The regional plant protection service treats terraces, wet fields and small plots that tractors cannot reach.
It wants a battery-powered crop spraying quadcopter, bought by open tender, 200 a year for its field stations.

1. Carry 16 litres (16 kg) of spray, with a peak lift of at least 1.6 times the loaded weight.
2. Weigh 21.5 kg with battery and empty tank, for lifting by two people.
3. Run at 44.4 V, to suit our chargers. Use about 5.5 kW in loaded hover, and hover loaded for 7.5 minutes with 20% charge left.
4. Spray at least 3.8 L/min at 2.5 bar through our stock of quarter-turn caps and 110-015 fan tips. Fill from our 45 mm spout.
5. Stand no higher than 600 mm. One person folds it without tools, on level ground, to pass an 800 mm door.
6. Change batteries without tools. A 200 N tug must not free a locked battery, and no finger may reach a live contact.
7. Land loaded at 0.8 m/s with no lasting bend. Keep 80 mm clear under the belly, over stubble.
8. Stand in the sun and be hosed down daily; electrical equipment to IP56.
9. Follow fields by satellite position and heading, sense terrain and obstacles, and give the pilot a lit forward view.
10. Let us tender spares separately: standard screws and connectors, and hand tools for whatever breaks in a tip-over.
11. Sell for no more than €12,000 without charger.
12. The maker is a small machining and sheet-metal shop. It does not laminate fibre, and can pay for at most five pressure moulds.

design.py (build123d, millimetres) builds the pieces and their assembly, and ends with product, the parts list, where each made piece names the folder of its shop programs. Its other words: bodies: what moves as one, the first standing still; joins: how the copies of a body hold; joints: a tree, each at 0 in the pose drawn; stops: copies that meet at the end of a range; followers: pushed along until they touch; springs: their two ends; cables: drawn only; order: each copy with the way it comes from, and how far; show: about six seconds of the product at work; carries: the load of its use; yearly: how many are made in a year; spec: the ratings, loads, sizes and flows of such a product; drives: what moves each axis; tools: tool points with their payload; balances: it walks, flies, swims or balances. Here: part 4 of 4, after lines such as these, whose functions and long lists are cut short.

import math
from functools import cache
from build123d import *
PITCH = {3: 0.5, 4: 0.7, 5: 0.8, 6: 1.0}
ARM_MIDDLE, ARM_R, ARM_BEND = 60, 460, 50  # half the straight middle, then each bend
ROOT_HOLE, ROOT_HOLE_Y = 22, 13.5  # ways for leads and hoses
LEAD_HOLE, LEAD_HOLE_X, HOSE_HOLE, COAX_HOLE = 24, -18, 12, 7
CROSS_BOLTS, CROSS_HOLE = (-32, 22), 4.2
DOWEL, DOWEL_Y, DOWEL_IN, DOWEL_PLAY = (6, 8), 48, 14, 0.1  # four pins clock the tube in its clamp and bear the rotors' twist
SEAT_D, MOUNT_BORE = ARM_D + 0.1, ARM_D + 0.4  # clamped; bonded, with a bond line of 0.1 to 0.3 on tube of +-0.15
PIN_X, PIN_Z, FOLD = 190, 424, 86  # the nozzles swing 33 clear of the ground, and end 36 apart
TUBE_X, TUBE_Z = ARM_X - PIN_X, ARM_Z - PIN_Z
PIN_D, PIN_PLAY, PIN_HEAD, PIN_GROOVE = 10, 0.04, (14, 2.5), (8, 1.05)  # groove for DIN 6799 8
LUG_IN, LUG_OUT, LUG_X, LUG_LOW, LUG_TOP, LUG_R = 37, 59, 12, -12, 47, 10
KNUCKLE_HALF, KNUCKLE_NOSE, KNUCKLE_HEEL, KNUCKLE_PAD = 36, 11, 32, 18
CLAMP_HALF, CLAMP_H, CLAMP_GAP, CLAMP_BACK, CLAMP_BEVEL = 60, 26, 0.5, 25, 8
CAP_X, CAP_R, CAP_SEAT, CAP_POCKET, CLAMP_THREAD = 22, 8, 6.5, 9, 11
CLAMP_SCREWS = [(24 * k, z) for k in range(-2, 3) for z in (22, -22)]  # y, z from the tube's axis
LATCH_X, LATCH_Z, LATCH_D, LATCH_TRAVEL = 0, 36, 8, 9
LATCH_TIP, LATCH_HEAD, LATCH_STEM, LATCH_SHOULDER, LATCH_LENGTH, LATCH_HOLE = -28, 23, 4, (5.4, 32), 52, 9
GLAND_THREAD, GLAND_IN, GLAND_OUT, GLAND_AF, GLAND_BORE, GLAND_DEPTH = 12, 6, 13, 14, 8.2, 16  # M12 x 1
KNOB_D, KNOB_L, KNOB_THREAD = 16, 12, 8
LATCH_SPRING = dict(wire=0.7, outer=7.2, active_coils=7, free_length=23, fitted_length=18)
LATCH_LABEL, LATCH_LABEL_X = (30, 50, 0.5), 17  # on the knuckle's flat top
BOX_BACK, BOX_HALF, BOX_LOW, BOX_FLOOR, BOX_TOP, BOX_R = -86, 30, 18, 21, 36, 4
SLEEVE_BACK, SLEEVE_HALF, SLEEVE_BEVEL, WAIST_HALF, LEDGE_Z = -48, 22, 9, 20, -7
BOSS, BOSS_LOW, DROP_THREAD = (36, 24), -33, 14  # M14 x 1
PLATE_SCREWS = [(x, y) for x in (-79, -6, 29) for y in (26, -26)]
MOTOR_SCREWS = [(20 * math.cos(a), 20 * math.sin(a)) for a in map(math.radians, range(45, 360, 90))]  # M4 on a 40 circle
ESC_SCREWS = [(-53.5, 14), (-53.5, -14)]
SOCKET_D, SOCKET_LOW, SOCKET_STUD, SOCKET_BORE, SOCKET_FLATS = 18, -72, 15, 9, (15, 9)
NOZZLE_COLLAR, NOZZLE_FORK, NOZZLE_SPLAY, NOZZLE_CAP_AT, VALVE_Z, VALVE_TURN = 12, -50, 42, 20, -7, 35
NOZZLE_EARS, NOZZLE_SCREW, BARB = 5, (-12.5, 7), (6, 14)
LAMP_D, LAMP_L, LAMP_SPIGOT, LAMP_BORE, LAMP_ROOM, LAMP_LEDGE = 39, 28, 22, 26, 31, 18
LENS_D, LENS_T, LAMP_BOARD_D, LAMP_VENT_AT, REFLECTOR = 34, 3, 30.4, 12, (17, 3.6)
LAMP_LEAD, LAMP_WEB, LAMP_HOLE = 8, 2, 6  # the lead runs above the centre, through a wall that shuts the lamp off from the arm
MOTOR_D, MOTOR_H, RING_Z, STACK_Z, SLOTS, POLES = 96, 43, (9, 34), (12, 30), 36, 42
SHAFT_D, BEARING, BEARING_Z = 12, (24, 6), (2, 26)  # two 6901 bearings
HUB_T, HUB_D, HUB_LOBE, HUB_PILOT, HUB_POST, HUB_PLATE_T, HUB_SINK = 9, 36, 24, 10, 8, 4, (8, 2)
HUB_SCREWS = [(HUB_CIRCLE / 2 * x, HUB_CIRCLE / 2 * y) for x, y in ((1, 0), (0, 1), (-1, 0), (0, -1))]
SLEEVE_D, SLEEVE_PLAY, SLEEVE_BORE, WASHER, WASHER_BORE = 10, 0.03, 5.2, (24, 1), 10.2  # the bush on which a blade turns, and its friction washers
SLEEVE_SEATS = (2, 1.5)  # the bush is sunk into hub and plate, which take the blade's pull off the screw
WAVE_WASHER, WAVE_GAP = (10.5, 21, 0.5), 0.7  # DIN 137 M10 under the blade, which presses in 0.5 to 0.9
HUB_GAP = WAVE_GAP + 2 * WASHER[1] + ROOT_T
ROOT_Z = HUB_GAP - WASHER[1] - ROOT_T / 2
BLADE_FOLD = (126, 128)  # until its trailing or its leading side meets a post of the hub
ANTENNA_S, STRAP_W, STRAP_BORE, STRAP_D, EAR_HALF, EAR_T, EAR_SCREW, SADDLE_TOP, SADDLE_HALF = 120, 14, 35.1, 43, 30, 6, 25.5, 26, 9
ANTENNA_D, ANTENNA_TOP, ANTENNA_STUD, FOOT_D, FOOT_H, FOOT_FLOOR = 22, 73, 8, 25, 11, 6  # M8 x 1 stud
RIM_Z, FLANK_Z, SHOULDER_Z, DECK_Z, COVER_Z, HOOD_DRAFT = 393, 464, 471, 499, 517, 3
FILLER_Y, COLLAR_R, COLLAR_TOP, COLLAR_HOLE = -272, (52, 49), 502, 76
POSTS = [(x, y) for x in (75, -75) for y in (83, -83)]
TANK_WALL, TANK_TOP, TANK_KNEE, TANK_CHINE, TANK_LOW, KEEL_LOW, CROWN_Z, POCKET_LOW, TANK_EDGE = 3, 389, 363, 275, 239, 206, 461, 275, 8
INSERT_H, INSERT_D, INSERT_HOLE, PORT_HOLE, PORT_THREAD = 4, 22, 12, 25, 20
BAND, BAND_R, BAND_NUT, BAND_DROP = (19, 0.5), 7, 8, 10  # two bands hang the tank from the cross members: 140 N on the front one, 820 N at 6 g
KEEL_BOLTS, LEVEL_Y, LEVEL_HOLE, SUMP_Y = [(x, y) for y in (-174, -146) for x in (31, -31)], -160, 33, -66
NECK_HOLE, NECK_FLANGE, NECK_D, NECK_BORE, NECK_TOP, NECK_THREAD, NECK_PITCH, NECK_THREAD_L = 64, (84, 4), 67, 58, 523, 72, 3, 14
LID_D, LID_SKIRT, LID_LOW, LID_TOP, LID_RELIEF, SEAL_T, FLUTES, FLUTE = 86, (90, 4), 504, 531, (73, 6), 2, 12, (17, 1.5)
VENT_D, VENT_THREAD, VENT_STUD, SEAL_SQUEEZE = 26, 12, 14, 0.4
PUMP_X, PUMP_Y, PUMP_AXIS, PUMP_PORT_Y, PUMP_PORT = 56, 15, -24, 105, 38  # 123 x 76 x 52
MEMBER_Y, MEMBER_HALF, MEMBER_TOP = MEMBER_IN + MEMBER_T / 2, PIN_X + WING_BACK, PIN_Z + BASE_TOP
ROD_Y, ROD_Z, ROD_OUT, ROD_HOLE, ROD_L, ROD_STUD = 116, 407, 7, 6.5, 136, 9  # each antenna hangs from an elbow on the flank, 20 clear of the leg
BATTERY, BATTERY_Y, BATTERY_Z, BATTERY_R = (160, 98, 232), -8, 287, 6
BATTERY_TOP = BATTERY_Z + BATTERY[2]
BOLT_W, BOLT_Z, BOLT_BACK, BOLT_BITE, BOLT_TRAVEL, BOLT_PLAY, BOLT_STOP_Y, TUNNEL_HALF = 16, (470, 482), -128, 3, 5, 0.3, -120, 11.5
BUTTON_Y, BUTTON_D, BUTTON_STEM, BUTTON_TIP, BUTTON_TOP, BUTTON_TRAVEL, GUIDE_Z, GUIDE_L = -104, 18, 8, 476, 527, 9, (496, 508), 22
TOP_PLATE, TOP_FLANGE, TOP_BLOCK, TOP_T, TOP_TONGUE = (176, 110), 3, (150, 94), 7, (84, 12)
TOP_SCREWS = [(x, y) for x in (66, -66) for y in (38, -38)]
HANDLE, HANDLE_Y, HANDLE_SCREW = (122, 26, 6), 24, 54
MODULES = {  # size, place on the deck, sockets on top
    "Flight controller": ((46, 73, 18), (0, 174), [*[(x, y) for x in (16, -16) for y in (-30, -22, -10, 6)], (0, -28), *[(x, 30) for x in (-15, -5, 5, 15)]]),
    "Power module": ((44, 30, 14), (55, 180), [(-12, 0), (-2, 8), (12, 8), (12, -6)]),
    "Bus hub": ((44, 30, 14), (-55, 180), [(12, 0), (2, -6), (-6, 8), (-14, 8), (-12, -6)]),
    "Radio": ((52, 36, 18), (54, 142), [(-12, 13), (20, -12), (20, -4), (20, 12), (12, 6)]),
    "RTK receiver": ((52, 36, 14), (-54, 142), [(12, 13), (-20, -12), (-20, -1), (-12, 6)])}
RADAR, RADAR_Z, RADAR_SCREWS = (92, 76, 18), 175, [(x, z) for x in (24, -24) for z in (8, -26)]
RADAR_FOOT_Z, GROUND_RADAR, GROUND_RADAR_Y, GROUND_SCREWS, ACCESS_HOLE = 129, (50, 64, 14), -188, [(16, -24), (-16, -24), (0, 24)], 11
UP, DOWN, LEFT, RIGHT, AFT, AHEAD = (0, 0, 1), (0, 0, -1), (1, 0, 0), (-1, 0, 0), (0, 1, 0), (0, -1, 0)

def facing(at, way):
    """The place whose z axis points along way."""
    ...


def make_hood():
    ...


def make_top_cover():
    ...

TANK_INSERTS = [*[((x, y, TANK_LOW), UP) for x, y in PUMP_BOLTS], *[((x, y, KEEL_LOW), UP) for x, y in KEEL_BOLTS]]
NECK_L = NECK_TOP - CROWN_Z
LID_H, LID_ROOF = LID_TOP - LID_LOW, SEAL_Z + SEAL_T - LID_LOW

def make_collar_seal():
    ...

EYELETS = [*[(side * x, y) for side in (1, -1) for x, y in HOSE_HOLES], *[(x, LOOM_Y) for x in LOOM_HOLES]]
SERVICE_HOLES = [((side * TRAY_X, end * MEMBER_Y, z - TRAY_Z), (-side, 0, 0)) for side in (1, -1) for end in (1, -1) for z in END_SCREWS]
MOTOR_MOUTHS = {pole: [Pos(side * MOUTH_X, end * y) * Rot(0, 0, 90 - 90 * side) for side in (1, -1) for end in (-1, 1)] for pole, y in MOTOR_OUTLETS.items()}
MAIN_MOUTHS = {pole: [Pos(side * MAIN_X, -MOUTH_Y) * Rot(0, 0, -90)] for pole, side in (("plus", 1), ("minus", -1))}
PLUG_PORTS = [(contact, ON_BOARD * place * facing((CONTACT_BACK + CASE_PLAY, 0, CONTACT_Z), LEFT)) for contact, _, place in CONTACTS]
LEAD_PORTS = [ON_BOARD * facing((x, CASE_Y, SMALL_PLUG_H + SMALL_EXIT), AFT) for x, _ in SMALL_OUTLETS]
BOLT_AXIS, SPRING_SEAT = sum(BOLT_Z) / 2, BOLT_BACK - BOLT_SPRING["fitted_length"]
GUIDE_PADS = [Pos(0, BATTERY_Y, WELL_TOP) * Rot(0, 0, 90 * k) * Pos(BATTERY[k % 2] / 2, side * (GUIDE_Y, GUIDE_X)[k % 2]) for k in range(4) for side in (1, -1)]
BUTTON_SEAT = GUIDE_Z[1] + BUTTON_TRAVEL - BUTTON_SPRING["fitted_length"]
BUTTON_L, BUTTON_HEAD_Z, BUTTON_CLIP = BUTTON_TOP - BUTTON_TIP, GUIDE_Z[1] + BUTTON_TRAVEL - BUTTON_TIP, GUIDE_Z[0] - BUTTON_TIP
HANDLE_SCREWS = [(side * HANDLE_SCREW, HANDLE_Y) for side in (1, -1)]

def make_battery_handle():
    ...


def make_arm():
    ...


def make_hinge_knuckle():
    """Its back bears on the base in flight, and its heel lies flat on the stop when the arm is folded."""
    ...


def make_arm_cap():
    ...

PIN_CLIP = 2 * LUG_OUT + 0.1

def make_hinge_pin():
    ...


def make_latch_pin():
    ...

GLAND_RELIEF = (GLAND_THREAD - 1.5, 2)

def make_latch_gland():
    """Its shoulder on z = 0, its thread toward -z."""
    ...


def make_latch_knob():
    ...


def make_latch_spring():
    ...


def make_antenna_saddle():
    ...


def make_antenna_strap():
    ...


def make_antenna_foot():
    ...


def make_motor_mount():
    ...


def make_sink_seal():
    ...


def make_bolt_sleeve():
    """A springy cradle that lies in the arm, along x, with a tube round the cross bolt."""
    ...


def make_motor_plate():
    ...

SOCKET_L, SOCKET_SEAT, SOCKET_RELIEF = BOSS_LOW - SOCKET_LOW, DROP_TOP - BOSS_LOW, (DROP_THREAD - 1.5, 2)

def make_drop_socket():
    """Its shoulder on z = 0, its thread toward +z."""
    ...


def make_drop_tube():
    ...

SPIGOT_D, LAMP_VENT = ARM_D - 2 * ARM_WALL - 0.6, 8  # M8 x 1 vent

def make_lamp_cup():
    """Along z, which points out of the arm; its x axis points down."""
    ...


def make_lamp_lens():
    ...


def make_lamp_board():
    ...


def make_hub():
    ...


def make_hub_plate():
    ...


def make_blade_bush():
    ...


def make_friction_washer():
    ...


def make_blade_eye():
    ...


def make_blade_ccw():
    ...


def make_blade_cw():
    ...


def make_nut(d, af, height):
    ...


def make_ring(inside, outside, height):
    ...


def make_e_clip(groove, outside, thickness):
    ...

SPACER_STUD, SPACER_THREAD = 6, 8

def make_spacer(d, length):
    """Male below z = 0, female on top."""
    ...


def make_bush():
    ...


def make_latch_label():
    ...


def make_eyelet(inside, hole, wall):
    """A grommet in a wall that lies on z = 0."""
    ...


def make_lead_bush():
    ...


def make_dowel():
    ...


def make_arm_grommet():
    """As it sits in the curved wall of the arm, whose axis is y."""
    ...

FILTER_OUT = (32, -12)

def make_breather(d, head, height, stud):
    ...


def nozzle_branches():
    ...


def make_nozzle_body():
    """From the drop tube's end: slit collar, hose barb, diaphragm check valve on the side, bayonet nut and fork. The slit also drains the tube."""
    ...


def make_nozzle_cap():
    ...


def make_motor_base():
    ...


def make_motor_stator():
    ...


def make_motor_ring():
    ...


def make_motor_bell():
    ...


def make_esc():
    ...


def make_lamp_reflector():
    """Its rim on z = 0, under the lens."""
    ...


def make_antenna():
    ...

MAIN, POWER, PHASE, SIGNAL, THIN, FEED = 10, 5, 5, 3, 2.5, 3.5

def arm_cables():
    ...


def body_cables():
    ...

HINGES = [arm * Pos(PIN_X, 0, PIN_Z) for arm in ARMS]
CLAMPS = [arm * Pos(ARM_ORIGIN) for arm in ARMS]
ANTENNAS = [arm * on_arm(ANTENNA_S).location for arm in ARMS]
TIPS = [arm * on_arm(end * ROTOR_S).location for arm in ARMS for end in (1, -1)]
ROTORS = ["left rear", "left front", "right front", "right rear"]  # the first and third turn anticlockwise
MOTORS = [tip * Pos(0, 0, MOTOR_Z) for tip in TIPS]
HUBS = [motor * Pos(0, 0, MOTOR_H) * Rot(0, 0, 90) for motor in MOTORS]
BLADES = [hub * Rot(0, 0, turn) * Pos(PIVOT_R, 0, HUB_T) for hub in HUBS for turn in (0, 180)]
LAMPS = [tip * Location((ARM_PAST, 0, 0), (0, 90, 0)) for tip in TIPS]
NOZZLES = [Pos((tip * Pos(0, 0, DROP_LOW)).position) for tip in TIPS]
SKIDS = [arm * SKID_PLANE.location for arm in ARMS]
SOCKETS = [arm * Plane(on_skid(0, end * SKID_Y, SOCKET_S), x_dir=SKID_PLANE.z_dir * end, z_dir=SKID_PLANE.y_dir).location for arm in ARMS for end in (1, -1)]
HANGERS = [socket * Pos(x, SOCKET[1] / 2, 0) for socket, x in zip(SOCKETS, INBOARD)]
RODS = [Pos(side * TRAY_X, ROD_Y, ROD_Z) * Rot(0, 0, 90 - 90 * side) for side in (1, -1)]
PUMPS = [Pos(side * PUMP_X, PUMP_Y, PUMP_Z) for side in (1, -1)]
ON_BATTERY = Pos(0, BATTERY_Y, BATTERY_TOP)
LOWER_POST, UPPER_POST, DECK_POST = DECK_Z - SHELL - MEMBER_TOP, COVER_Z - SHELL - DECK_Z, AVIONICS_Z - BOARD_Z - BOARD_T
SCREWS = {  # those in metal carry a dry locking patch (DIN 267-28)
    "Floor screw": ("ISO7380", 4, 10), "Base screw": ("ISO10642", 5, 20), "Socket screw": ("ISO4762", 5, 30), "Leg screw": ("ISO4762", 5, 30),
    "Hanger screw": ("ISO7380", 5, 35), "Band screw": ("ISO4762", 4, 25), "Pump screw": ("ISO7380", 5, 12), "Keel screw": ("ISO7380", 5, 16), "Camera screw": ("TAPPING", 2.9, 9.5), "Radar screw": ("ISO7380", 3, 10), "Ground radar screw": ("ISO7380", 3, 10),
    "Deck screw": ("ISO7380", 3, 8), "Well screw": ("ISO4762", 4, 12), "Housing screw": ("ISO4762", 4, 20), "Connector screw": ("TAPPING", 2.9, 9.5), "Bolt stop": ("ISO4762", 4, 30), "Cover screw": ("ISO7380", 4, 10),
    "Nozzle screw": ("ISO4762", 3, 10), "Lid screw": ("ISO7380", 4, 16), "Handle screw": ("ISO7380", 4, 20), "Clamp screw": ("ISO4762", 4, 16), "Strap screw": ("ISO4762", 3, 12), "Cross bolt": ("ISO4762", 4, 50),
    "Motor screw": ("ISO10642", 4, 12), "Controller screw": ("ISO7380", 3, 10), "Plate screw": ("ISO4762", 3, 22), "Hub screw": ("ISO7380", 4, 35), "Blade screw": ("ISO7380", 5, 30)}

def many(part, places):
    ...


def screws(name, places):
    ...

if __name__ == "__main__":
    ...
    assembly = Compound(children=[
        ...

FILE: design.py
        ON_BATTERY * Pos(0, HANDLE_Y, TOP_T) * make_battery_handle(),  # Battery handle-1
        *screws("Handle screw", [ON_BATTERY * Pos(x, y, TOP_T + HANDLE[2] - 2) for x, y in HANDLE_SCREWS]),  # Handle screw
        *many(make_spacer(4, LOWER_POST), [Pos(x, y, MEMBER_TOP) for x, y in POSTS]),  # Hood post
        Location() * make_hood(),  # Hood-1
        Pos(0, FILLER_Y, COLLAR_TOP) * make_collar_seal(),  # Collar seal-1
        *many(make_spacer(4, UPPER_POST), [Pos(x, y, DECK_Z) for x, y in POSTS]),  # Cover post
        Location() * make_top_cover(),  # Top cover-1
        *screws("Cover screw", [Pos(x, y, COVER_Z) for x, y in POSTS]),  # Cover screw
        *many(make_hinge_pin(), [hinge * facing((0, -LUG_OUT, 0), AFT) for hinge in HINGES]),  # Hinge pin
        *many(make_e_clip(PIN_GROOVE[0], 16, 1), [hinge * facing((0, PIN_CLIP - LUG_OUT + 0.02, 0), AFT) * Rot(0, 0, 180) for hinge in HINGES]),  # Pin clip
        *many(make_latch_pin(), [hinge * facing((LATCH_X, LATCH_TIP, LATCH_Z), AHEAD) for hinge in HINGES]),  # Latch pin
        *many(make_latch_spring(), [hinge * facing((LATCH_X, LATCH_TIP - LATCH_HEAD, LATCH_Z), AHEAD) for hinge in HINGES]),  # Latch spring
        *many(make_latch_gland(), [hinge * facing((LATCH_X, -LUG_OUT, LATCH_Z), AHEAD) for hinge in HINGES]),  # Latch gland
        *many(make_latch_knob(), [hinge * facing((LATCH_X, -LUG_OUT - GLAND_OUT, LATCH_Z), AHEAD) for hinge in HINGES]),  # Latch knob
        *many(make_hinge_knuckle(), HINGES),  # Hinge knuckle
        *many(make_latch_label(), [hinge * Pos(LATCH_LABEL_X, 0, TUBE_Z + CLAMP_H) for hinge in HINGES]),  # Latch label
        *many(make_bush(), [hinge * facing((0, side * KNUCKLE_HALF, 0), (0, side, 0)) for hinge in HINGES for side in (1, -1)]),  # Hinge bush
        *many(make_arm(), CLAMPS),  # Arm
        *many(make_arm_grommet(), [clamp * Pos(0, side * ROOT_HOLE_Y, 0) for clamp in CLAMPS for side in (1, -1)]),  # Arm grommet
        *many(make_arm_cap(), CLAMPS),  # Arm cap
        *many(make_dowel(), [clamp * facing((out * DOWEL_IN, side * DOWEL_Y, 0), (out, 0, 0)) for clamp in CLAMPS for out in (-1, 1) for side in (1, -1)]),  # Arm dowel
        *screws("Clamp screw", [clamp * facing((CAP_SEAT, y, z), LEFT) for clamp in CLAMPS for y, z in CLAMP_SCREWS]),  # Clamp screw
        *many(make_antenna_saddle(), ANTENNAS),  # Antenna saddle
        *many(make_antenna_strap(), [place * Rot(180, 0, 0) for place in ANTENNAS]),  # Antenna strap
        *screws("Strap screw", [place * facing((0, side * EAR_SCREW, -CLAMP_GAP - EAR_T), DOWN) for place in ANTENNAS for side in (1, -1)]),  # Strap screw
        *many(make_antenna_foot(), [place * Pos(0, 0, SADDLE_TOP) for place in ANTENNAS]),  # Antenna foot
        *many(make_antenna(), [place * Pos(0, 0, SADDLE_TOP + FOOT_FLOOR) for place in ANTENNAS]),  # RTK antenna
        *many(make_motor_mount(), TIPS),  # Motor mount
        *many(make_bolt_sleeve(), [tip * Pos(CROSS_BOLTS[0], 0, 0) for tip in TIPS]),  # Bolt sleeve
        *many(make_lead_bush(), [tip * Pos(LEAD_HOLE_X, 0, BOX_FLOOR) for tip in TIPS]),  # Lead bush
        *screws("Cross bolt", [tip * facing((x, -WAIST_HALF, 0), AHEAD) for tip in TIPS for x in CROSS_BOLTS]),  # Cross bolt
        *many(make_nut(4, 7, 5), [tip * facing((x, WAIST_HALF, 0), AFT) for tip in TIPS for x in CROSS_BOLTS]),  # Cross nut
        *many(make_lamp_cup(), LAMPS),  # Lamp cup
        *many(make_eyelet(THIN, LAMP_HOLE, LAMP_WEB), [lamp * Pos(-LAMP_LEAD, 0, 0) for lamp in LAMPS]),  # Lamp grommet
        *many(make_lamp_board(), [lamp * Pos(0, 0, LAMP_LEDGE) for lamp in LAMPS]),  # Lamp board
        *many(make_lamp_reflector(), [lamp * Pos(0, 0, LAMP_L - LENS_T) for lamp in LAMPS]),  # Lamp reflector
        *many(make_lamp_lens(), [lamp * Pos(0, 0, LAMP_L - LENS_T) for lamp in LAMPS]),  # Lamp lens
        *many(make_breather(LAMP_VENT, 15, 9, 6), [lamp * facing((LAMP_D / 2, 0, LAMP_VENT_AT), LEFT) for lamp in LAMPS]),  # Lamp vent
        *many(make_drop_socket(), [tip * Pos(0, 0, BOSS_LOW) for tip in TIPS]),  # Drop socket
        *many(make_drop_tube(), NOZZLES),  # Drop tube
        *many(make_nozzle_body(), NOZZLES),  # Nozzle body
        *screws("Nozzle screw", [nozzle * facing((NOZZLE_SCREW[0], -NOZZLE_EARS, NOZZLE_SCREW[1]), AHEAD) for nozzle in NOZZLES]),  # Nozzle screw
        *many(make_nozzle_cap(), [nozzle * branch * Pos(0, 0, NOZZLE_CAP_AT) for nozzle in NOZZLES for branch in nozzle_branches()]),  # Nozzle cap
        *many(make_motor_plate(), [tip * Pos(0, 0, BOX_TOP) for tip in TIPS]),  # Motor plate
        *screws("Plate screw", [tip * facing((x, y, BOX_LOW), DOWN) for tip in TIPS for x, y in PLATE_SCREWS]),  # Plate screw
        *many(make_esc(), TIPS),  # Speed controller
        *many(make_sink_seal(), MOTORS),  # Sink seal
        *screws("Controller screw", [motor * Pos(x, y) for motor in MOTORS for x, y in ESC_SCREWS]),  # Controller screw
        *screws("Motor screw", [tip * facing((x, y, BOX_TOP), DOWN) for tip in TIPS for x, y in MOTOR_SCREWS]),  # Motor screw
        *many(make_motor_base(), MOTORS),  # Motor base
        *many(make_motor_stator(), MOTORS),  # Motor stator
        *many(make_ring(SHAFT_D + 3.85, *BEARING), [motor * Pos(0, 0, z) for motor in MOTORS for z in BEARING_Z]),  # Motor bearing outer ring
        *many(make_ring(SHAFT_D, SHAFT_D + 3.8, BEARING[1]), [motor * Pos(0, 0, z) for motor in MOTORS for z in BEARING_Z]),  # Motor bearing inner ring
        *many(make_motor_ring(), MOTORS),  # Motor magnet ring
        *many(make_motor_bell(), MOTORS),  # Motor bell
        *many(make_hub(), HUBS),  # Hub
        *many(make_hub_plate(), [hub * Pos(0, 0, HUB_T + HUB_GAP) for hub in HUBS]),  # Hub plate
        *screws("Hub screw", [hub * Pos(x, y, HUB_T + HUB_GAP + HUB_PLATE_T - HUB_SINK[1]) for hub in HUBS for x, y in HUB_SCREWS]),  # Hub screw
        *many(make_blade_bush(), [place * Pos(0, 0, -SLEEVE_SEATS[0]) for place in BLADES]),  # Blade bush
        *many(make_ring(*WAVE_WASHER), BLADES),  # Wave washer
        *many(make_friction_washer(), [place * Pos(0, 0, z) for place in BLADES for z in (WAVE_GAP, HUB_GAP - WASHER[1])]),  # Friction washer
        *screws("Blade screw", [place * Pos(0, 0, HUB_GAP + HUB_PLATE_T) for place in BLADES]),  # Blade screw
        *many(make_blade_eye(), [place * Pos(0, 0, ROOT_Z) for place in BLADES]),  # Blade eye
        *many(make_blade_ccw(), [place * Pos(0, 0, ROOT_Z) for place in BLADES[0:2] + BLADES[4:6]]),  # Blade CCW
        *many(make_blade_cw(), [place * Pos(0, 0, ROOT_Z) for place in BLADES[2:4] + BLADES[6:8]]),  # Blade CW
    ])


# ================================================================ the product
def one(name, k=0):
    return f"{name}-{k + 1}"


def some(name, count, k=0):
    """The k-th set of count copies."""
    return [one(name, k * count + i) for i in range(count)]


def way(place, direction):
    return [round(v, 4) for v in (place * Pos(direction)).position - place.position]


def spot(place, point=(0, 0, 0)):
    return [round(v, 3) for v in (place * Pos(point)).position]


def put(copies, direction=None, travel=30, **more):
    copies = [copies] if isinstance(copies, str) else copies
    return {"put": copies, **({"from": list(direction), "travel": travel} if direction else {}), **more}


def made(name, material, finish, **more):
    return {name: {"folder": name.lower().replace(" ", "_"), "material": material, "finish": finish, **more}}


def bought(name, what, finish, grams, material="aluminium 6061-T6", **more):
    return {name: {"bought": what, "finish": finish, "material": material, "grams": grams, **more}}


def thread(male, d, start, end, pitch=None):
    return {"male": male, "d": d, "pitch": pitch or PITCH[d], "from": list(start), "to": list(end)}


def spacer(name, d, length, grams):
    return bought(name, f"hexagon spacer M{d} x {length}, male and female", "aluminium", grams,
                  threads=[thread(True, d, (0, 0, 0), (0, 0, 1 - SPACER_STUD - d)), thread(False, d, (0, 0, length), (0, 0, length + 1 - SPACER_THREAD - d))])


def blade_copy(k):
    return one("Blade CW" if k // 2 % 2 else "Blade CCW", k // 4 * 2 + k % 2)


ALLOY, SHEET_ALLOY, STAINLESS, NYLON = "aluminium 6061-T6", "aluminium 5052-H32", "stainless steel 303", "PA6-GF30"
ANODISED, DARK, PAINTED, JET, WHITE = "#9c2428 anodised aluminium", "#1d1d1f anodised aluminium", "#1d1d1f paint", "#1d1d1f plastic", "#f2f2f0 plastic"
MOTOR = "brushless outrunner motor 8618, 100 rpm/V, 44.4 V 1700 W, 3300 W at peak, 36 slots, 42 poles, two sealed 6901 bearings"
PUMP = "diaphragm pump with brushless motor 44.4 V 60 W, 5 L/min, 3.5 bar, with built-in controller, 10 mm push-in inlet and 8 mm outlet, IP67"
HANDS = {"Left": f"{PUMP}, head set for inlet on -x", "Right": f"{PUMP}, head turned for inlet on +x"}
NOZZLE = "twin spray nozzle with diaphragm check valve, 6 mm barbed inlet inside a slit 14 mm mount, and two quarter-turn caps with 110-015 fan tips"
BLIND_MATE = "floating blind-mate anti-spark battery socket, 8 mm pins, 200 A, 350 A for 60 s, +-0.8 float, with O-ring, IP67 when mated, and two 4 AWG leads"
MOTOR_POLE, MAIN_POLE = "6 mm single-pole power contact, 85 A", "8 mm single-pole power contact, 200 A, 350 A for 60 s"
BAND_CLAMPS = {end: f"tank band clamp, white-coated stainless steel {BAND[0]} x {BAND[1]}, {length} long, with an M4 barrel nut in a slotted loop at each end"
               for end, length in (("Front", 520), ("Rear", 530))}
PACK = "lithium polymer pack 12S 44.4 V 22 Ah 25 C in aluminium case, with 300 A fuse, protection board that cuts off after 0.02 s over 350 A, thermistor, charge gauge and finger-proof anti-spark plug"
GLAND_Z = GLAND_IN + 2

pieces = {
    **made("Hood", "ASA", "#e01f1f plastic"), **made("Top cover", "ASA", WHITE), **made("Tank", "HDPE", WHITE),
    **made("Filler neck", "HDPE", WHITE, threads=[thread(True, NECK_THREAD, (0, 0, NECK_L), (0, 0, NECK_L - NECK_THREAD_L), NECK_PITCH)]),
    **made("Filler cap", "HDPE", WHITE, threads=[thread(False, NECK_THREAD, (0, 0, 0), (0, 0, LID_ROOF - LID_RELIEF[1]), NECK_PITCH)]),
    **made("Cap seal", "rubber EPDM", "black rubber"), **made("Frame tray", SHEET_ALLOY, "#f2f2f0 paint"), **made("Cross member", ALLOY, DARK), **made("Leg socket", ALLOY, DARK),
    **made("Skid", ALLOY, PAINTED), **made("Skid cushion", "rubber EPDM", "black rubber"), **made("Avionics deck", SHEET_ALLOY, DARK), **made("Power board", "FR4", "green plastic"),
    **made("Battery well", "ABS V0", JET), **made("Bolt housing", "PA12", JET), **made("Battery bolt", "PA12", JET), **made("Latch button", ALLOY, "#c8202a anodised aluminium"),
    **made("Bolt spring", "stainless steel 304", "stainless steel"), **made("Button spring", "stainless steel 304", "stainless steel"),
    **made("Power case", "PA12", JET), **made("Case seal", "foam", "black foam"), **made("Collar seal", "rubber EPDM", "black rubber"),
    **made("Bolt sleeve", "PA12", JET), **made("Sink seal", "rubber EPDM", "black rubber"),
    **made("Battery pad", "foam", "black foam"), **made("Guide pad", "PA12", JET), **made("Battery lid", ALLOY, ANODISED), **made("Battery handle", "PA12", JET),
    **made("Camera bracket", SHEET_ALLOY, "#f2f2f0 paint"), **made("Radar bracket", "PA12", JET), **made("Camera housing", "PA12", "#f2f2f0 paint"),
    **made("Hinge base", ALLOY, ANODISED, threads=[thread(False, GLAND_THREAD, (LATCH_X, -LUG_OUT, LATCH_Z), (LATCH_X, GLAND_Z - LUG_OUT, LATCH_Z), 1)]),
    **made("Hinge knuckle", ALLOY, ANODISED), **made("Arm cap", ALLOY, ANODISED), **made("Hinge pin", "stainless steel 17-4 PH", "stainless steel"), **made("Hinge grommet", "rubber EPDM", "black rubber"),
    **made("Latch pin", "stainless steel 420", "stainless steel", threads=[thread(True, LATCH_STEM, (0, 0, LATCH_LENGTH), (0, 0, LATCH_LENGTH - KNOB_THREAD))]),
    **made("Latch gland", ALLOY, ANODISED, threads=[thread(True, GLAND_THREAD, (0, 0, -GLAND_IN), (0, 0, -GLAND_RELIEF[1]), 1)]),
    **made("Latch knob", "acetal (POM)", JET, threads=[thread(False, LATCH_STEM, (0, 0, 0), (0, 0, KNOB_THREAD))]), **made("Latch spring", "stainless steel 304", "stainless steel"),
    **made("Arm", ALLOY, PAINTED), **made("Antenna saddle", ALLOY, ANODISED), **made("Antenna strap", ALLOY, ANODISED), **made("Antenna foot", ALLOY, ANODISED),
    **made("Motor mount", ALLOY, "#b83238 anodised aluminium", threads=[thread(False, DROP_THREAD, (0, 0, BOSS_LOW), (0, 0, -MOUNT_BORE / 2), 1)]), **made("Motor plate", ALLOY, DARK),
    **made("Drop socket", ALLOY, DARK, threads=[thread(True, DROP_THREAD, (0, 0, SOCKET_STUD), (0, 0, SOCKET_RELIEF[1]), 1)]),
    **made("Drop tube", ALLOY, DARK),
    **made("Lamp cup", ALLOY, "aluminium"), **made("Lamp board", "FR4", "black plastic"), **made("Lamp lens", "acrylic", "clear"),
    **made("Hub", ALLOY, ANODISED), **made("Hub plate", ALLOY, ANODISED), **made("Blade bush", STAINLESS, "stainless steel"), **made("Friction washer", "acetal (POM)", JET),
    **made("Blade CCW", NYLON, JET), **made("Blade CW", NYLON, JET),
    **made("Blade eye", ALLOY, DARK), **made("Band hanger", ALLOY, DARK), **made("Tank pad", "foam", "black foam"), **made("Camera gasket", "foam", "black foam"),
    **{name: {"bought": f"{kind} {'M' * (kind != 'TAPPING')}{d}x{length}", "finish": "stainless steel"} for name, (kind, d, length) in SCREWS.items()},
    **{name: {"bought": what, "finish": "stainless steel"} for name, what in {
        "Board standoff": "STANDOFF M3x6", "Keel washer": "ISO7089 M5", "Arm dowel": "ISO2338 6x8", "Rod nut": "ISO4035 M6x0.75", "Stop nut": "ISO10511 M4", "Cross nut": "ISO10511 M4",
        "Button clip": "DIN6799 6", "Pin clip": "DIN6799 8", "Wave washer": "DIN137 M10", "Vent nut": "ISO4035 M12x1.5"}.items()},
    **spacer("Deck post", 3, DECK_POST, 3), **spacer("Hood post", 4, LOWER_POST, 4), **spacer("Cover post", 4, UPPER_POST, 2),
    **bought("Floor grommet", "rubber grommet for a 16 hole in 2 sheet", "black rubber", 1, "rubber EPDM"),
    **bought("Arm grommet", "thin-wall rubber grommet for a 22 hole in 1.5 wall", "black rubber", 1, "rubber EPDM"),
    **bought("Battery plug grommet", "rubber grommet for a 16 hole in 2.5 wall, 12.6 bore", "black rubber", 0.7, "rubber EPDM"),
    **bought("Motor plug grommet", "rubber grommet for a 13 hole in 2.5 wall, 9.6 bore", "black rubber", 0.5, "rubber EPDM"),
    **bought("Lead grommet", "split rubber grommet for a 12 hole in 2.5 wall, 3.5 bore", "black rubber", 0.8, "rubber EPDM"),
    **bought("Lamp grommet", "rubber grommet for a 6 hole in 2 wall, 2.5 bore", "black rubber", 0.3, "rubber EPDM"),
    **bought("Camera grommet", "rubber sealing grommet for a 6 hole in 2.5 wall, which grips a 3.5 lead", "black rubber", 0.3, "rubber EPDM"),
    **bought("Lead bush", "open nylon cable bush for a 24 hole", JET, 1, "PA6"), **bought("Blanking plug", "snap-in blanking plug for a 12 hole in 2 sheet", WHITE, 0.3, "LDPE"),
    **bought("Hinge bush", "flanged polymer plain bearing 10 x 12 x 12", "dark grey plastic", 1, "acetal (POM)"),
    **bought("Latch label", "self-adhesive outdoor label 50 x 30, printed: hold the arm near a motor, then pull the latch", WHITE, 0.9, "PC"),
    **bought("Tank insert", "spin-weld insert with blind M5 brass thread", WHITE, 5, "HDPE", threads=[thread(False, 5, (0, 0, INSERT_H), (0, 0, INSERT_H - 12))]),
    **bought("Front band", BAND_CLAMPS["Front"], "#f2f2f0 paint", 43, "stainless steel 316", flexible=True),
    **bought("Rear band", BAND_CLAMPS["Rear"], "#f2f2f0 paint", 44, "stainless steel 316", flexible=True),
    **bought("Front band nut", BAND_CLAMPS["Front"], "stainless steel", 7, "stainless steel 316", threads=[thread(False, 4, (0, 0, BAND_NUT / 2), (0, 0, -BAND_NUT / 2))]),
    **bought("Rear band nut", BAND_CLAMPS["Rear"], "stainless steel", 7, "stainless steel 316", threads=[thread(False, 4, (0, 0, BAND_NUT / 2), (0, 0, -BAND_NUT / 2))]),
    **bought("Tank port", "spin-weld fitting M20 x 1.5", WHITE, 4, "HDPE", threads=[thread(False, PORT_THREAD, (0, 0, INSERT_H), (0, 0, -6), 1.5)]),
    **bought("Level switch", "float level switch M20 x 1.5, 5 V, with sealing face", WHITE, 14, "PP", threads=[thread(True, PORT_THREAD, (0, 0, 0), (0, 0, 10), 1.5)]),
    **bought("Sump filter", "suction filter M20 x 1.5, 50 mesh, with drain bowl and swivelling 12 mm push-in outlet", WHITE, 28, "PP", threads=[thread(True, PORT_THREAD, (0, 0, 0), (0, 0, 10), 1.5)]),
    **bought("Strainer", "filler basket strainer 55 x 90", WHITE, 14, "PP"),
    **bought("Cap vent", "tank breather valve M12 x 1.5", "#5a1a1c plastic", 3, "PP", threads=[thread(True, VENT_THREAD, (0, 0, 0), (0, 0, -VENT_STUD), 1.5)]),
    **bought("Lamp reflector", "LED reflector 31 mm, metallised", "chrome", 0.8, "PC"),
    **bought("Lamp vent", "membrane vent plug M8 x 1", "aluminium", 4, threads=[thread(True, LAMP_VENT, (0, 0, 0), (0, 0, -6), 1)]),
    **bought("Left pump", HANDS["Left"], JET, 298, NYLON), **bought("Left pump rotor", HANDS["Left"], "steel", 90, "steel C45"),
    **bought("Right pump", HANDS["Right"], JET, 298, NYLON), **bought("Right pump rotor", HANDS["Right"], "steel", 90, "steel C45"),
    **bought("Suction tee", "plug-in tee 10 x 12 x 10", JET, 9, "acetal (POM)"), **bought("Delivery tee", "plug-in corner tee, 8 stem, two 8 mm push-in ports", "#1550d0 plastic", 12, "acetal (POM)"),
    **bought("Flow meter", "turbine flow meter 0.3 to 8 L/min, 5 V, 12 mm push-in", JET, 40, "acetal (POM)"),
    **bought("Nozzle body", NOZZLE, JET, 44, "acetal (POM)", threads=[thread(False, 3, (NOZZLE_SCREW[0], 0.6, NOZZLE_SCREW[1]), (NOZZLE_SCREW[0], NOZZLE_EARS, NOZZLE_SCREW[1]))]),
    **bought("Nozzle cap", NOZZLE, "#14a01e plastic", 7, "acetal (POM)"),
    **bought("Camera", "FPV camera module 17 mm, 5 V, sealed window and potted tail, IP67", "grey plastic", 8, "PC"), **bought("Headlamp", "LED spot module 17 mm, 5 V 1 W, potted, IP67", "light grey plastic", 6, "PC"),
    **bought("Obstacle radar", "24 GHz obstacle radar, CAN, 12 V 2 W", JET, 110, "PC", threads=[thread(False, 3, (x, y, 0), (x, y, 8)) for x, y in RADAR_SCREWS]),
    **bought("Ground radar", "24 GHz terrain radar, CAN, 12 V 1.5 W", JET, 55, "PC", threads=[thread(False, 3, (x, -y, 0), (x, -y, 8)) for x, y in GROUND_SCREWS]),
    **bought("Motor socket", f"{MOTOR_POLE}, female, right-angle, nine solder pins", "brass", 8, "brass C360"), **bought("Motor plug", f"{MOTOR_POLE}, male, in a red sleeve", "#c8202a plastic", 5, "PA6"),
    **bought("Motor return socket", f"{MOTOR_POLE}, male, right-angle, nine solder pins", "brass", 9, "brass C360"), **bought("Motor return plug", f"{MOTOR_POLE}, female, in a black sleeve", JET, 5, "PA6"),
    **bought("Battery terminal", f"{MAIN_POLE}, female, right-angle, 25 solder pins", "brass", 20, "brass C360"), **bought("Battery plug", f"{MAIN_POLE}, male, in a red sleeve", "#c8202a plastic", 10, "PA6"),
    **bought("Battery return terminal", f"{MAIN_POLE}, male, right-angle, 25 solder pins", "brass", 22, "brass C360"), **bought("Battery return plug", f"{MAIN_POLE}, female, in a black sleeve", JET, 10, "PA6"),
    **bought("Small plug", "XT30 connector pair, upright, 15 A", "#f0b418 plastic", 2, "PA6"),
    **bought("Flight controller", "agricultural flight controller with damped IMU and barometer, 5 V 2.5 W, sealed case and plugs, IP67", DARK, 87),
    **bought("Power module", "power module, 12 to 60 V in, 5 V 3 A and 12 V 3 A out, potted, sealed plugs, IP67", DARK, 41), **bought("Bus hub", "CAN hub 12 V, potted, sealed plugs, IP67", DARK, 30),
    **bought("Radio", "2.4 GHz control and video link with 4G modem, 5 V 4 W, sealed case and plugs, potted outer fan, IP67", DARK, 70), **bought("RTK receiver", "dual-antenna RTK receiver, 5 V 1.5 W, sealed case and plugs, IP67", DARK, 48),
    **bought("Compass", "three-axis compass module, 5 V, potted, IP67", JET, 11, "ABS"),
    **bought("Rod antenna", "2.4 GHz rod antenna with right-angle bulkhead thread", JET, 14, "TPE", threads=[thread(True, 6, (0, 0, 0), (-ROD_STUD, 0, 0), 0.75)]),
    **bought("RTK antenna", "helical GNSS antenna 22 x 42 with M8 x 1 stud", JET, 20, "PC", threads=[thread(True, ANTENNA_STUD, (0, 0, 0), (0, 0, -FOOT_FLOOR - ANTENNA_STUD), 1)]),
    **bought("Battery pack", PACK, "#2a2a2c paint", 5800,
             threads=[thread(False, 4, (x, y, BATTERY[2]), (x, y, BATTERY[2] - 11)) for x, y in TOP_SCREWS + HANDLE_SCREWS]),
    **bought("Pack plug", PACK, "#f0b418 plastic", 18, "PA6"), **bought("Pack contact", PACK, "brass", 5, "brass C360"),
    **bought("Battery socket", BLIND_MATE, "#f0b418 plastic", 6, "PA6"), **bought("Socket frame", BLIND_MATE, JET, 3, "PA6"),
    **bought("Socket pin", BLIND_MATE, "brass", 15, "brass C360"), **bought("Socket seal", BLIND_MATE, "black rubber", 0.4, "rubber EPDM"),
    **bought("Speed controller", "potted sensorless speed controller 44.4 V 80 A with heat sink and 12 V lamp output", DARK, 95,
             threads=[thread(False, 3, (x, y, BOX_TOP), (x, y, BOX_TOP - 7)) for x, y in ESC_SCREWS]),
    **bought("Motor base", MOTOR, DARK, 85, threads=[thread(False, 4, (x, y, 0), (x, y, 8)) for x, y in MOTOR_SCREWS]),
    **bought("Motor stator", MOTOR, "copper", 385, "copper"), **bought("Motor magnet ring", MOTOR, "steel", 195, "mild steel S235"),
    **bought("Motor bearing outer ring", MOTOR, "steel", 8, "bearing steel 100Cr6"), **bought("Motor bearing inner ring", MOTOR, "steel", 3, "bearing steel 100Cr6"),
    **bought("Motor bell", MOTOR, ANODISED, 85, threads=[thread(False, 4, (x, y, MOTOR_H), (x, y, MOTOR_H - 9)) for x, y in HUB_SCREWS]),
}

PER_ARM = {"Arm": 1, "Arm grommet": 2, "Hinge knuckle": 1, "Hinge bush": 2, "Arm cap": 1, "Arm dowel": 4, "Clamp screw": 10, "Antenna saddle": 1, "Antenna strap": 1, "Strap screw": 2, "Antenna foot": 1, "RTK antenna": 1, "Latch label": 1}
PER_TIP = {"Motor mount": 1, "Cross bolt": 2, "Cross nut": 2, "Lamp cup": 1, "Lamp board": 1, "Lamp reflector": 1, "Lamp lens": 1, "Lamp vent": 1, "Drop socket": 1, "Drop tube": 1, "Nozzle body": 1,
           "Nozzle cap": 2, "Nozzle screw": 1, "Bolt sleeve": 1, "Lead bush": 1, "Lamp grommet": 1, "Sink seal": 1, "Motor plate": 1, "Plate screw": 6, "Speed controller": 1, "Controller screw": 2, "Motor screw": 4}
STATOR = {"Motor base": 1, "Motor stator": 1, "Motor bearing outer ring": 2}
ROTOR = {"Motor bell": 1, "Motor magnet ring": 1, "Motor bearing inner ring": 2}
PER_HUB = {"Hub": 1, "Hub plate": 1, "Hub screw": 4, "Blade bush": 2, "Wave washer": 2, "Friction washer": 4, "Blade screw": 2}


def kit(counts, k):
    return [copy for name, count in counts.items() for copy in some(name, count, k)]


PACK_PARTS = ["Battery pack-1", "Pack plug-1", *some("Pack contact", 2)]
bodies = {"frame": ["Frame tray-1"], "battery": [*PACK_PARTS, "Battery lid-1", "Battery handle-1", *some("Lid screw", 4), *some("Handle screw", 2)],
          "bolt": ["Battery bolt-1"], "button": ["Latch button-1", "Button clip-1"], "cap": ["Filler cap-1", "Cap seal-1", "Cap vent-1", "Vent nut-1"]}
joints = [
    {"name": "battery button", "type": "slide", "on": "frame", "moves": "button", "at": [0, BUTTON_Y, GUIDE_Z[1]], "axis": DOWN, "range": [0, BUTTON_TRAVEL]},
    {"name": "battery bolt", "type": "slide", "on": "frame", "moves": "bolt", "at": [0, BOLT_STOP_Y, BOLT_AXIS], "axis": AHEAD, "range": [0, BOLT_TRAVEL]},
    {"name": "battery lift", "type": "slide", "on": "frame", "moves": "battery", "at": [0, BATTERY_Y, BATTERY_TOP], "axis": UP, "range": [0, BATTERY[2] + 8], "comes_out": True,
     "after": {"battery button": BUTTON_TRAVEL}, "holds_by": "hand"},  # lifted by hand; at home the bolt holds it down
    {"name": "filler cap", "type": "screw", "on": "frame", "moves": "cap", "at": [0, FILLER_Y, NECK_TOP], "axis": UP, "pitch": NECK_PITCH, "range": [0, 2400], "comes_out": True}]

stops = [{"joint": "battery button", "at": 0, "between": ["Button clip-1", "Bolt housing-1"]}, {"joint": "battery button", "at": BUTTON_TRAVEL, "between": ["Latch button-1", "Bolt housing-1"]},
         *[{"joint": "battery bolt", "at": at, "between": ["Battery bolt-1", "Bolt stop-1"]} for at in (0, BOLT_TRAVEL)],
         {"joint": "battery lift", "at": 0, "between": ["Battery pack-1", "Battery pad-1"]}]
springs = [{"copy": "Bolt spring-1", "from": ["bolt", [0, BOLT_BACK, BOLT_AXIS]], "to": ["frame", [0, SPRING_SEAT, BOLT_AXIS]]},
           {"copy": "Button spring-1", "from": ["frame", [0, BUTTON_Y, BUTTON_SEAT]], "to": ["button", [0, BUTTON_Y, BUTTON_TIP + BUTTON_HEAD_Z]]}]
POLES_ON_BOARD = [(one(socket, k), one(plug, k), place) for socket, plug, places in (
    ("Battery terminal", "Battery plug", MAIN_MOUTHS["plus"]), ("Battery return terminal", "Battery return plug", MAIN_MOUTHS["minus"]),
    ("Motor socket", "Motor plug", MOTOR_MOUTHS["plus"]), ("Motor return socket", "Motor return plug", MOTOR_MOUTHS["minus"])) for k, place in enumerate(places)]
BANDS = ["Front band-1", "Rear band-1"]
SOLDERED = [*(socket for socket, _, _ in POLES_ON_BOARD), *some("Small plug", 3)]
PORTS = [*zip([*some("Battery plug grommet", 2), *some("Motor plug grommet", 8)], (place for _, place in PLUG_PORTS)), *zip(some("Lead grommet", 3), LEAD_PORTS)]
joins = [*[[copy, "Frame tray-1", "press"] for copy in some("Board standoff", 4)], *[[copy, "Frame tray-1", "snap"] for copy in some("Floor grommet", len(EYELETS))],
         *[[copy, "Tank-1", "weld"] for copy in [*some("Tank insert", len(TANK_INSERTS)), *some("Tank port", 2), "Filler neck-1"]],
         *[["Tank-1", band, "clamp"] for band in BANDS],
         *[[pad, "Frame tray-1", "glue"] for pad in some("Tank pad", 4)], ["Pack plug-1", "Battery pack-1", "glue"],  # the plug comes potted into the pack
         ["Camera gasket-1", "Camera housing-1", "glue"], ["Camera grommet-1", "Camera housing-1", "snap"],
         *[[copy, "Camera housing-1", "glue"] for copy in ("Camera-1", *some("Headlamp", 2))], *[[one(name), "Avionics deck-1", "glue"] for name in MODULES],  # the modules sit on foam tape
         *[[copy, "Power board-1", "solder"] for copy in SOLDERED], ["Compass-1", "Bolt housing-1", "glue"],
         *[[seal, "Power case-1", "glue"] for seal in some("Case seal", 2)], *[[grommet, "Power case-1", "snap"] for grommet, _ in PORTS],
         *[[copy, "Frame tray-1", "snap"] for copy in some("Blanking plug", len(SERVICE_HOLES))], ["Collar seal-1", "Filler neck-1", "press"],
         *[[plug, socket, "press"] for socket, plug, _ in POLES_ON_BOARD],  # held by their sprung contacts
         ["Flow meter-1", "Suction tee-1", "press"],  # a stem in a push-in collet with an O-ring
         *[[pad, "Battery well-1", "glue"] for pad in ["Battery pad-1", *some("Guide pad", len(GUIDE_PADS))]], ["Button clip-1", "Latch button-1", "snap"], ["Cap seal-1", "Filler cap-1", "snap"]]
drives, arm_steps, hinge_steps, propeller_steps = [], [], [], []

for k, name in enumerate(("left", "right")):
    hinge, dowels, pump, pump_rotor = HINGES[k], some("Arm dowel", 4, k), one(f"{name.title()} pump"), one(f"{name.title()} pump rotor")
    out, inward, front, rear = (way(hinge, direction) for direction in (LEFT, RIGHT, AHEAD, AFT))
    bodies[f"{name} arm"] = [*kit(PER_ARM, k), *(copy for tip in (2 * k, 2 * k + 1) for copy in kit(PER_TIP | STATOR, tip))]
    bodies[f"{name} latch"] = [one("Latch pin", k), one("Latch knob", k)]
    bodies[f"{name} pump rotor"] = [pump_rotor]
    lengthwise = {f"{ROTORS[2 * k + i]} rotor": turn * (ARM_BEND - 90) for i, turn in enumerate((1, -1))}
    joints += [
        {"name": f"{name} latch", "type": "slide", "on": "frame", "moves": f"{name} latch", "at": spot(hinge, (LATCH_X, LATCH_TIP, LATCH_Z)), "axis": front, "range": [0, LATCH_TRAVEL]},
        {"name": f"{name} fold", "type": "hinge", "on": "frame", "moves": f"{name} arm", "at": spot(hinge), "axis": rear, "range": [0, FOLD],
         "after": {f"{name} latch": LATCH_TRAVEL, **lengthwise}, "holds_by": [one("Latch pin", k), one("Hinge knuckle", k)]},  # latched when open; folded, it hangs on its stop
        {"name": f"{name} pump", "type": "hinge", "on": "frame", "moves": f"{name} pump rotor", "at": spot(PUMPS[k], (0, 0, PUMP_AXIS)), "axis": AFT}]
    drives.append({"joint": f"{name} pump", "by": [pump, pump_rotor], "rated": 0.15, "peak": 0.3, "speed": 18000})
    stops += [{"joint": f"{name} fold", "at": at, "between": [one("Hinge knuckle", k), one("Hinge base", k)]} for at in (0, FOLD)]
    stops += [{"joint": f"{name} latch", "at": at, "between": [one(piece, k), one("Latch gland", k)]} for at, piece in ((0, "Latch knob"), (LATCH_TRAVEL, "Latch pin"))]
    springs.append({"copy": one("Latch spring", k), "from": [f"{name} latch", spot(hinge, (LATCH_X, LATCH_TIP - LATCH_HEAD, LATCH_Z))],
                    "to": ["frame", spot(hinge, (LATCH_X, LATCH_TIP - LATCH_HEAD - LATCH_SPRING["fitted_length"], LATCH_Z))]})
    joins += [*[[bush, one("Hinge knuckle", k), "press"] for bush in some("Hinge bush", 2, k)], *[[dowel, one("Arm cap" if i > 1 else "Hinge knuckle", k), "press"] for i, dowel in enumerate(dowels)],
              *[[one("Arm", k), one(piece, k), "clamp"] for piece in ("Hinge knuckle", "Arm cap", "Antenna saddle", "Antenna strap")], [one("Hinge grommet", k), one("Hinge base", k), "glue"], [one("Latch label", k), one("Hinge knuckle", k), "glue"], [one("Pin clip", k), one("Hinge pin", k), "snap"],
              *[[cushion, one("Skid", k), "press"] for cushion in some("Skid cushion", 2, k)], *[[grommet, one("Arm", k), "snap"] for grommet in some("Arm grommet", 2, k)],
              ["Suction tee-1", pump, "press"], [one("Delivery tee", k), pump, "press"]]  # stems in push-in collets with O-rings
    steps = [put(one("Hinge knuckle", k)), put(one("Hinge bush", 2 * k), rear, 20), put(one("Hinge bush", 2 * k + 1), front, 20), put(dowels[:2], out, 30),
             {"group": f"{name} tube", "steps": [put(one("Arm", k)), put(some("Arm grommet", 2, k), inward, 15)]}, put(f"@{name} tube", out, 60), put(one("Arm cap", k), out, 40), put(dowels[2:], out, 15),
             put(some("Clamp screw", 10, k), out, 40), put(one("Antenna saddle", k), UP), put(one("Antenna strap", k), DOWN), put(some("Strap screw", 2, k), DOWN),
             put(one("Antenna foot", k), UP), put(one("RTK antenna", k), UP), put(one("Latch label", k), UP)]
    for t in (2 * k, 2 * k + 1):
        tip, rotor = TIPS[t], f"{ROTORS[t]} rotor"
        end, near, far = (way(tip, direction) for direction in (LEFT, AHEAD, AFT))
        bodies[rotor] = kit(ROTOR | PER_HUB, t)
        joints.append({"name": rotor, "type": "hinge", "on": f"{name} arm", "moves": rotor, "at": spot(MOTORS[t]), "axis": UP})
        drives.append({"joint": rotor, "by": [one("Motor stator", t), one("Motor magnet ring", t)], "rated": 4.2, "peak": 6.9, "speed": 25200})  # 44 A and 72 A; loaded hover takes 3.95
        joins += [[one("Motor mount", t), one("Arm", k), "glue"], *[[one(f"Lamp {part}", t), one("Lamp cup", t), "glue"] for part in ("board", "reflector", "lens")],
                  [one("Drop tube", t), one("Drop socket", t), "glue"], [one("Drop tube", t), one("Nozzle body", t), "clamp"], [one("Lead bush", t), one("Motor mount", t), "press"],
                  [one("Lamp grommet", t), one("Lamp cup", t), "snap"], [one("Bolt sleeve", t), one("Arm", k), "glue"], [one("Sink seal", t), one("Motor plate", t), "glue"]]
        steps += [put(one("Motor mount", t), end, 130), put(one("Bolt sleeve", t), end, 80), put(one("Lead bush", t), UP),
                  {"group": f"lamp {t + 1}", "steps": [put(one("Lamp cup", t)), *[put(one(f"Lamp {part}", t), end) for part in ("grommet", "board", "reflector", "lens")], put(one("Lamp vent", t), DOWN)]},
                  put(f"@lamp {t + 1}", end), put(some("Cross bolt", 2, t), near, 60), put(some("Cross nut", 2, t), far, 15),
                  {"group": f"drive {t + 1}", "steps": [put(one("Motor plate", t)), put(kit(STATOR | ROTOR, t), UP), put(some("Motor screw", 4, t), DOWN),
                                                       put(one("Speed controller", t), DOWN), put(one("Sink seal", t), UP), put(some("Controller screw", 2, t), UP)]}]
        steps += [put(f"@drive {t + 1}", UP, 40), put(some("Plate screw", 6, t), DOWN, 70), put(one("Drop socket", t), DOWN), put(one("Drop tube", t), DOWN, 40),
                  put([one("Nozzle body", t), *some("Nozzle cap", 2, t)], DOWN), put(one("Nozzle screw", t), AHEAD, 15)]
        blade_steps = []
        for b in (2 * t, 2 * t + 1):
            blade_name = f"{ROTORS[t]} blade {b % 2 + 1}"
            bodies[blade_name] = [blade_copy(b), one("Blade eye", b)]
            joins.append([blade_copy(b), one("Blade eye", b), "overmould"])
            blade_steps += [{"group": blade_name, "steps": [put(one("Blade eye", b)), put(blade_copy(b), UP)]}, put(f"@{blade_name}", UP, 50)]
            joints.append({"name": blade_name, "type": "hinge", "on": rotor, "moves": blade_name, "at": spot(BLADES[b]), "axis": UP, "range": [-BLADE_FOLD[t % 2], BLADE_FOLD[1 - t % 2]],
                           "holds_by": [one("Friction washer", 2 * b + 1), blade_copy(b)]})
        washers = some("Friction washer", 4, t)
        propeller_steps += [{"group": f"propeller {t + 1}", "steps": [
            put(one("Hub", t)), put(some("Blade bush", 2, t), UP), put(some("Wave washer", 2, t), UP), put(washers[::2], UP),
            *blade_steps, put(washers[1::2], UP), put(one("Hub plate", t), UP), put(some("Blade screw", 2, t), UP)]}, put(f"@propeller {t + 1}", UP, 50), put(some("Hub screw", 4, t), UP)]
    arm_steps += [{"group": f"{name} arm", "steps": steps}, put(f"@{name} arm", out, 80), put(one("Hinge pin", k), front, 130), put(one("Pin clip", k), out, 20),
                  put(one("Latch pin", k), front, 50), put(one("Latch spring", k), front, 40), put(one("Latch gland", k), front), put(one("Latch knob", k), front)]
    hinge_steps += [put(one("Hinge base", k), out) if k else put(some("Cross member", 2), inward), put(some("Base screw", 6, k), out, 40), put(one("Hinge grommet", k), inward, 15)]

order = [
    put("Frame tray-1"), put(some("Board standoff", 4), DOWN), put(some("Floor grommet", len(EYELETS)), UP),
    {"group": "ladder", "steps": [put("Hinge base-1"), *hinge_steps]}, put("@ladder", UP, 80), put(some("Floor screw", 6), DOWN),
    put(some("Blanking plug", 6), LEFT, 10), put(some("Blanking plug", 6, 1), RIGHT, 10),
    *[step for k, socket in enumerate(SOCKETS) for step in (put(one(name, k), way(socket, AFT), 40) for name in ("Leg socket", "Socket screw", "Band hanger", "Hanger screw"))],
    put(some("Tank pad", 4), DOWN),
    {"group": "tank", "steps": [
        put("Tank-1"), put([*some("Tank insert", len(TANK_INSERTS)), *some("Tank port", 2)], DOWN), put("Filler neck-1", UP),
        put(BANDS, in_place="opened"), put(some("Front band nut", 2), AHEAD, 25), put(some("Rear band nut", 2), AFT, 25),  # the bands are sprung open, and laid round the tank
        put("Level switch-1", DOWN, 60), put("Sump filter-1", DOWN),
        {"group": "pumps", "steps": [put("Suction tee-1"), put("Flow meter-1", AHEAD), *[step for k, (hand, side) in enumerate(zip(HANDS, (LEFT, RIGHT))) for step in (
            put([one(f"{hand} pump"), one(f"{hand} pump rotor")], side), put(one("Delivery tee", k), side))]]},
        put("@pumps", DOWN, 70), put(some("Pump screw", 8), DOWN, 60),
        {"group": "camera", "steps": [put("Camera housing-1"), put("Camera grommet-1", UP, 10), put(["Camera-1", *some("Headlamp", 2)], AHEAD),
                                      put("Camera gasket-1", AFT), put("Camera bracket-1", AFT), put(some("Camera screw", 2), AFT)]},
        put("@camera", DOWN, 80),
        {"group": "radars", "steps": [put("Radar bracket-1"), put("Obstacle radar-1", AHEAD), put(some("Radar screw", 4), AFT, 100),
                                      put("Ground radar-1", DOWN), put(some("Ground radar screw", 3), UP, 80)]},
        put("@radars", DOWN, 40), put(some("Keel washer", 4), DOWN, 90), put(some("Keel screw", 4), DOWN, 90)]},
    put("@tank", DOWN, 160), *[put(one("Band screw", k), way(hanger, UP), 40) for k, hanger in enumerate(HANGERS)],
    *[step for k, skid in enumerate(SKIDS) for step in (
        {"group": f"skid {k + 1}", "steps": [put(one("Skid", k)), *[put(cushion, along=one("Skid", k)) for cushion in some("Skid cushion", 2, k)]]}, put(f"@skid {k + 1}", way(skid, AHEAD), 330))],
    *[put(one("Leg screw", k), way(socket, AFT), 40) for k, socket in enumerate(SOCKETS)],
    *[step for k, rod in enumerate(RODS) for step in (put(one("Rod antenna", k), way(rod, LEFT), 15), put(one("Rod nut", k), way(rod, RIGHT), 10))],
    {"group": "power board", "steps": [put("Power board-1"), put(SOLDERED, UP)]}, put("@power board", UP, 70), put(some("Deck post", 4), UP),
    {"group": "power case", "steps": [put("Power case-1"), put("Case seal-1", DOWN), put("Case seal-2", UP)]}, put("@power case", UP, 60),
    *[put(grommet, way(place, UP), 8) for grommet, place in PORTS],
    {"group": "battery bay", "steps": [
        put("Battery well-1"), put("Battery pad-1", UP, 250), put(["Socket frame-1", "Battery socket-1", "Socket seal-1", *some("Socket pin", 2)], UP, 80), put(some("Connector screw", 2), UP, 80),
        put(some("Guide pad", len(GUIDE_PADS)), UP)]},
    put("@battery bay", UP, 260), put(some("Well screw", 6), UP),
    *[put(plug, path=[[0, -47.5, 0], [side * 56, 0, 0], [0, 0, 130]]) for plug, side in (("Battery plug-1", 1), ("Battery return plug-1", -1))],
    *[put(plug, way(place, LEFT), 24) for _, plug, place in POLES_ON_BOARD[2:]],
    {"group": "avionics", "steps": [put("Avionics deck-1"), put([one(name) for name in MODULES], UP)]}, put("@avionics", UP, 50), put(some("Deck screw", 4), UP),
    {"group": "battery latch", "steps": [
        put("Bolt housing-1"), put("Bolt spring-1", AFT, 100), put("Battery bolt-1", AFT, 80), put("Bolt stop-1", LEFT, 40), put("Stop nut-1", RIGHT, 10),
        put("Button spring-1", UP, 20), put("Latch button-1", UP, 45), put("Button clip-1", LEFT, 20), put("Compass-1", UP)]},
    put("@battery latch", UP, 60), put(some("Housing screw", 2), UP),
    *arm_steps,
    put(some("Hood post", 4), UP), put("Hood-1", UP, 150), put("Collar seal-1", UP), put(some("Cover post", 4), UP), put("Top cover-1", UP, 50), put(some("Cover screw", 4), UP),
    put("Strainer-1", UP, 100), {"group": "cap", "steps": [put("Filler cap-1"), put("Cap seal-1", DOWN), put("Cap vent-1", UP), put("Vent nut-1", DOWN)]}, put("@cap", UP),
    *propeller_steps,
    {"group": "battery", "steps": [put(PACK_PARTS), put("Battery lid-1", UP), put(some("Lid screw", 4), UP), put("Battery handle-1", UP), put(some("Handle screw", 2), UP)]},
    put("@battery", UP, 260, aside={"Battery bolt-1": [0, -BOLT_TRAVEL, 0]})]

SENSE = {f"{name} rotor": 1 - 2 * (k % 2) for k, name in enumerate(ROTORS)}
SPIN = {rotor: 1800 * sense for rotor, sense in SENSE.items()}
STOWED = {rotor: (1800 + ARM_BEND - 90) * sense for rotor, sense in SENSE.items()}  # blades lengthwise, to fold
BLADE_JOINTS = [joint["name"] for joint in joints if "blade" in joint["name"]]

product = {
    "name": "Crop spraying quadcopter",
    "yearly": 200,
    "pieces": pieces, "bodies": bodies, "joins": joins, "joints": joints, "stops": stops, "springs": springs, "drives": drives,
    "followers": [{"joint": "battery bolt", "between": ["Battery bolt-1", "Latch button-1"], "toward": -1}],
    "tools": [{"on": "Tank-1", "at": [0, -65, 325], "payload_kg": 16}],
    "balances": True,
    "cables": arm_cables() + body_cables(),
    "order": order,
    "show": [
        {"move": {**SPIN, "left pump": 1800, "right pump": 1800}, "seconds": 3, "steady": True},
        {"move": {**STOWED, "left latch": LATCH_TRAVEL, "right latch": LATCH_TRAVEL, "battery button": BUTTON_TRAVEL}, "seconds": 0.4},
        {"move": {"left fold": FOLD, "right fold": FOLD, "battery lift": 150}, "seconds": 1},
        {"move": {"left fold": 0, "right fold": 0, "battery lift": 0}, "seconds": 1},
        {"move": {"left latch": 0, "right latch": 0, "battery button": 0, **dict.fromkeys(BLADE_JOINTS, 110)}, "seconds": 0.6},
        {"move": dict.fromkeys(BLADE_JOINTS, 0), "seconds": 0.5}],
    "carries": [{"on": ["Tank-1"], "newtons": 160}],
    "spec": {"grams": 21500,
             "size": [None, None, 560], "volts": 44.4, "watts": 5500,
             "ip": 56,  # the power board and the camera are shut in gasketed cases, the pack's plug seals on its socket, all other electric units are sealed, and the shells shed water and drain
             "loads": [{"on": "Motor plate-1", "newtons": 180, "way": UP, "at": spot(MOTORS[0])}],  # a rotor's peak thrust
             "flows": [{"of": "water", "bar": 0, "in": [0, FILLER_Y, NECK_TOP - 12], "out": [0, SUMP_Y + FILTER_OUT[0] - 2, KEEL_LOW - INSERT_H + FILTER_OUT[1]], "bore": 8}]},
}
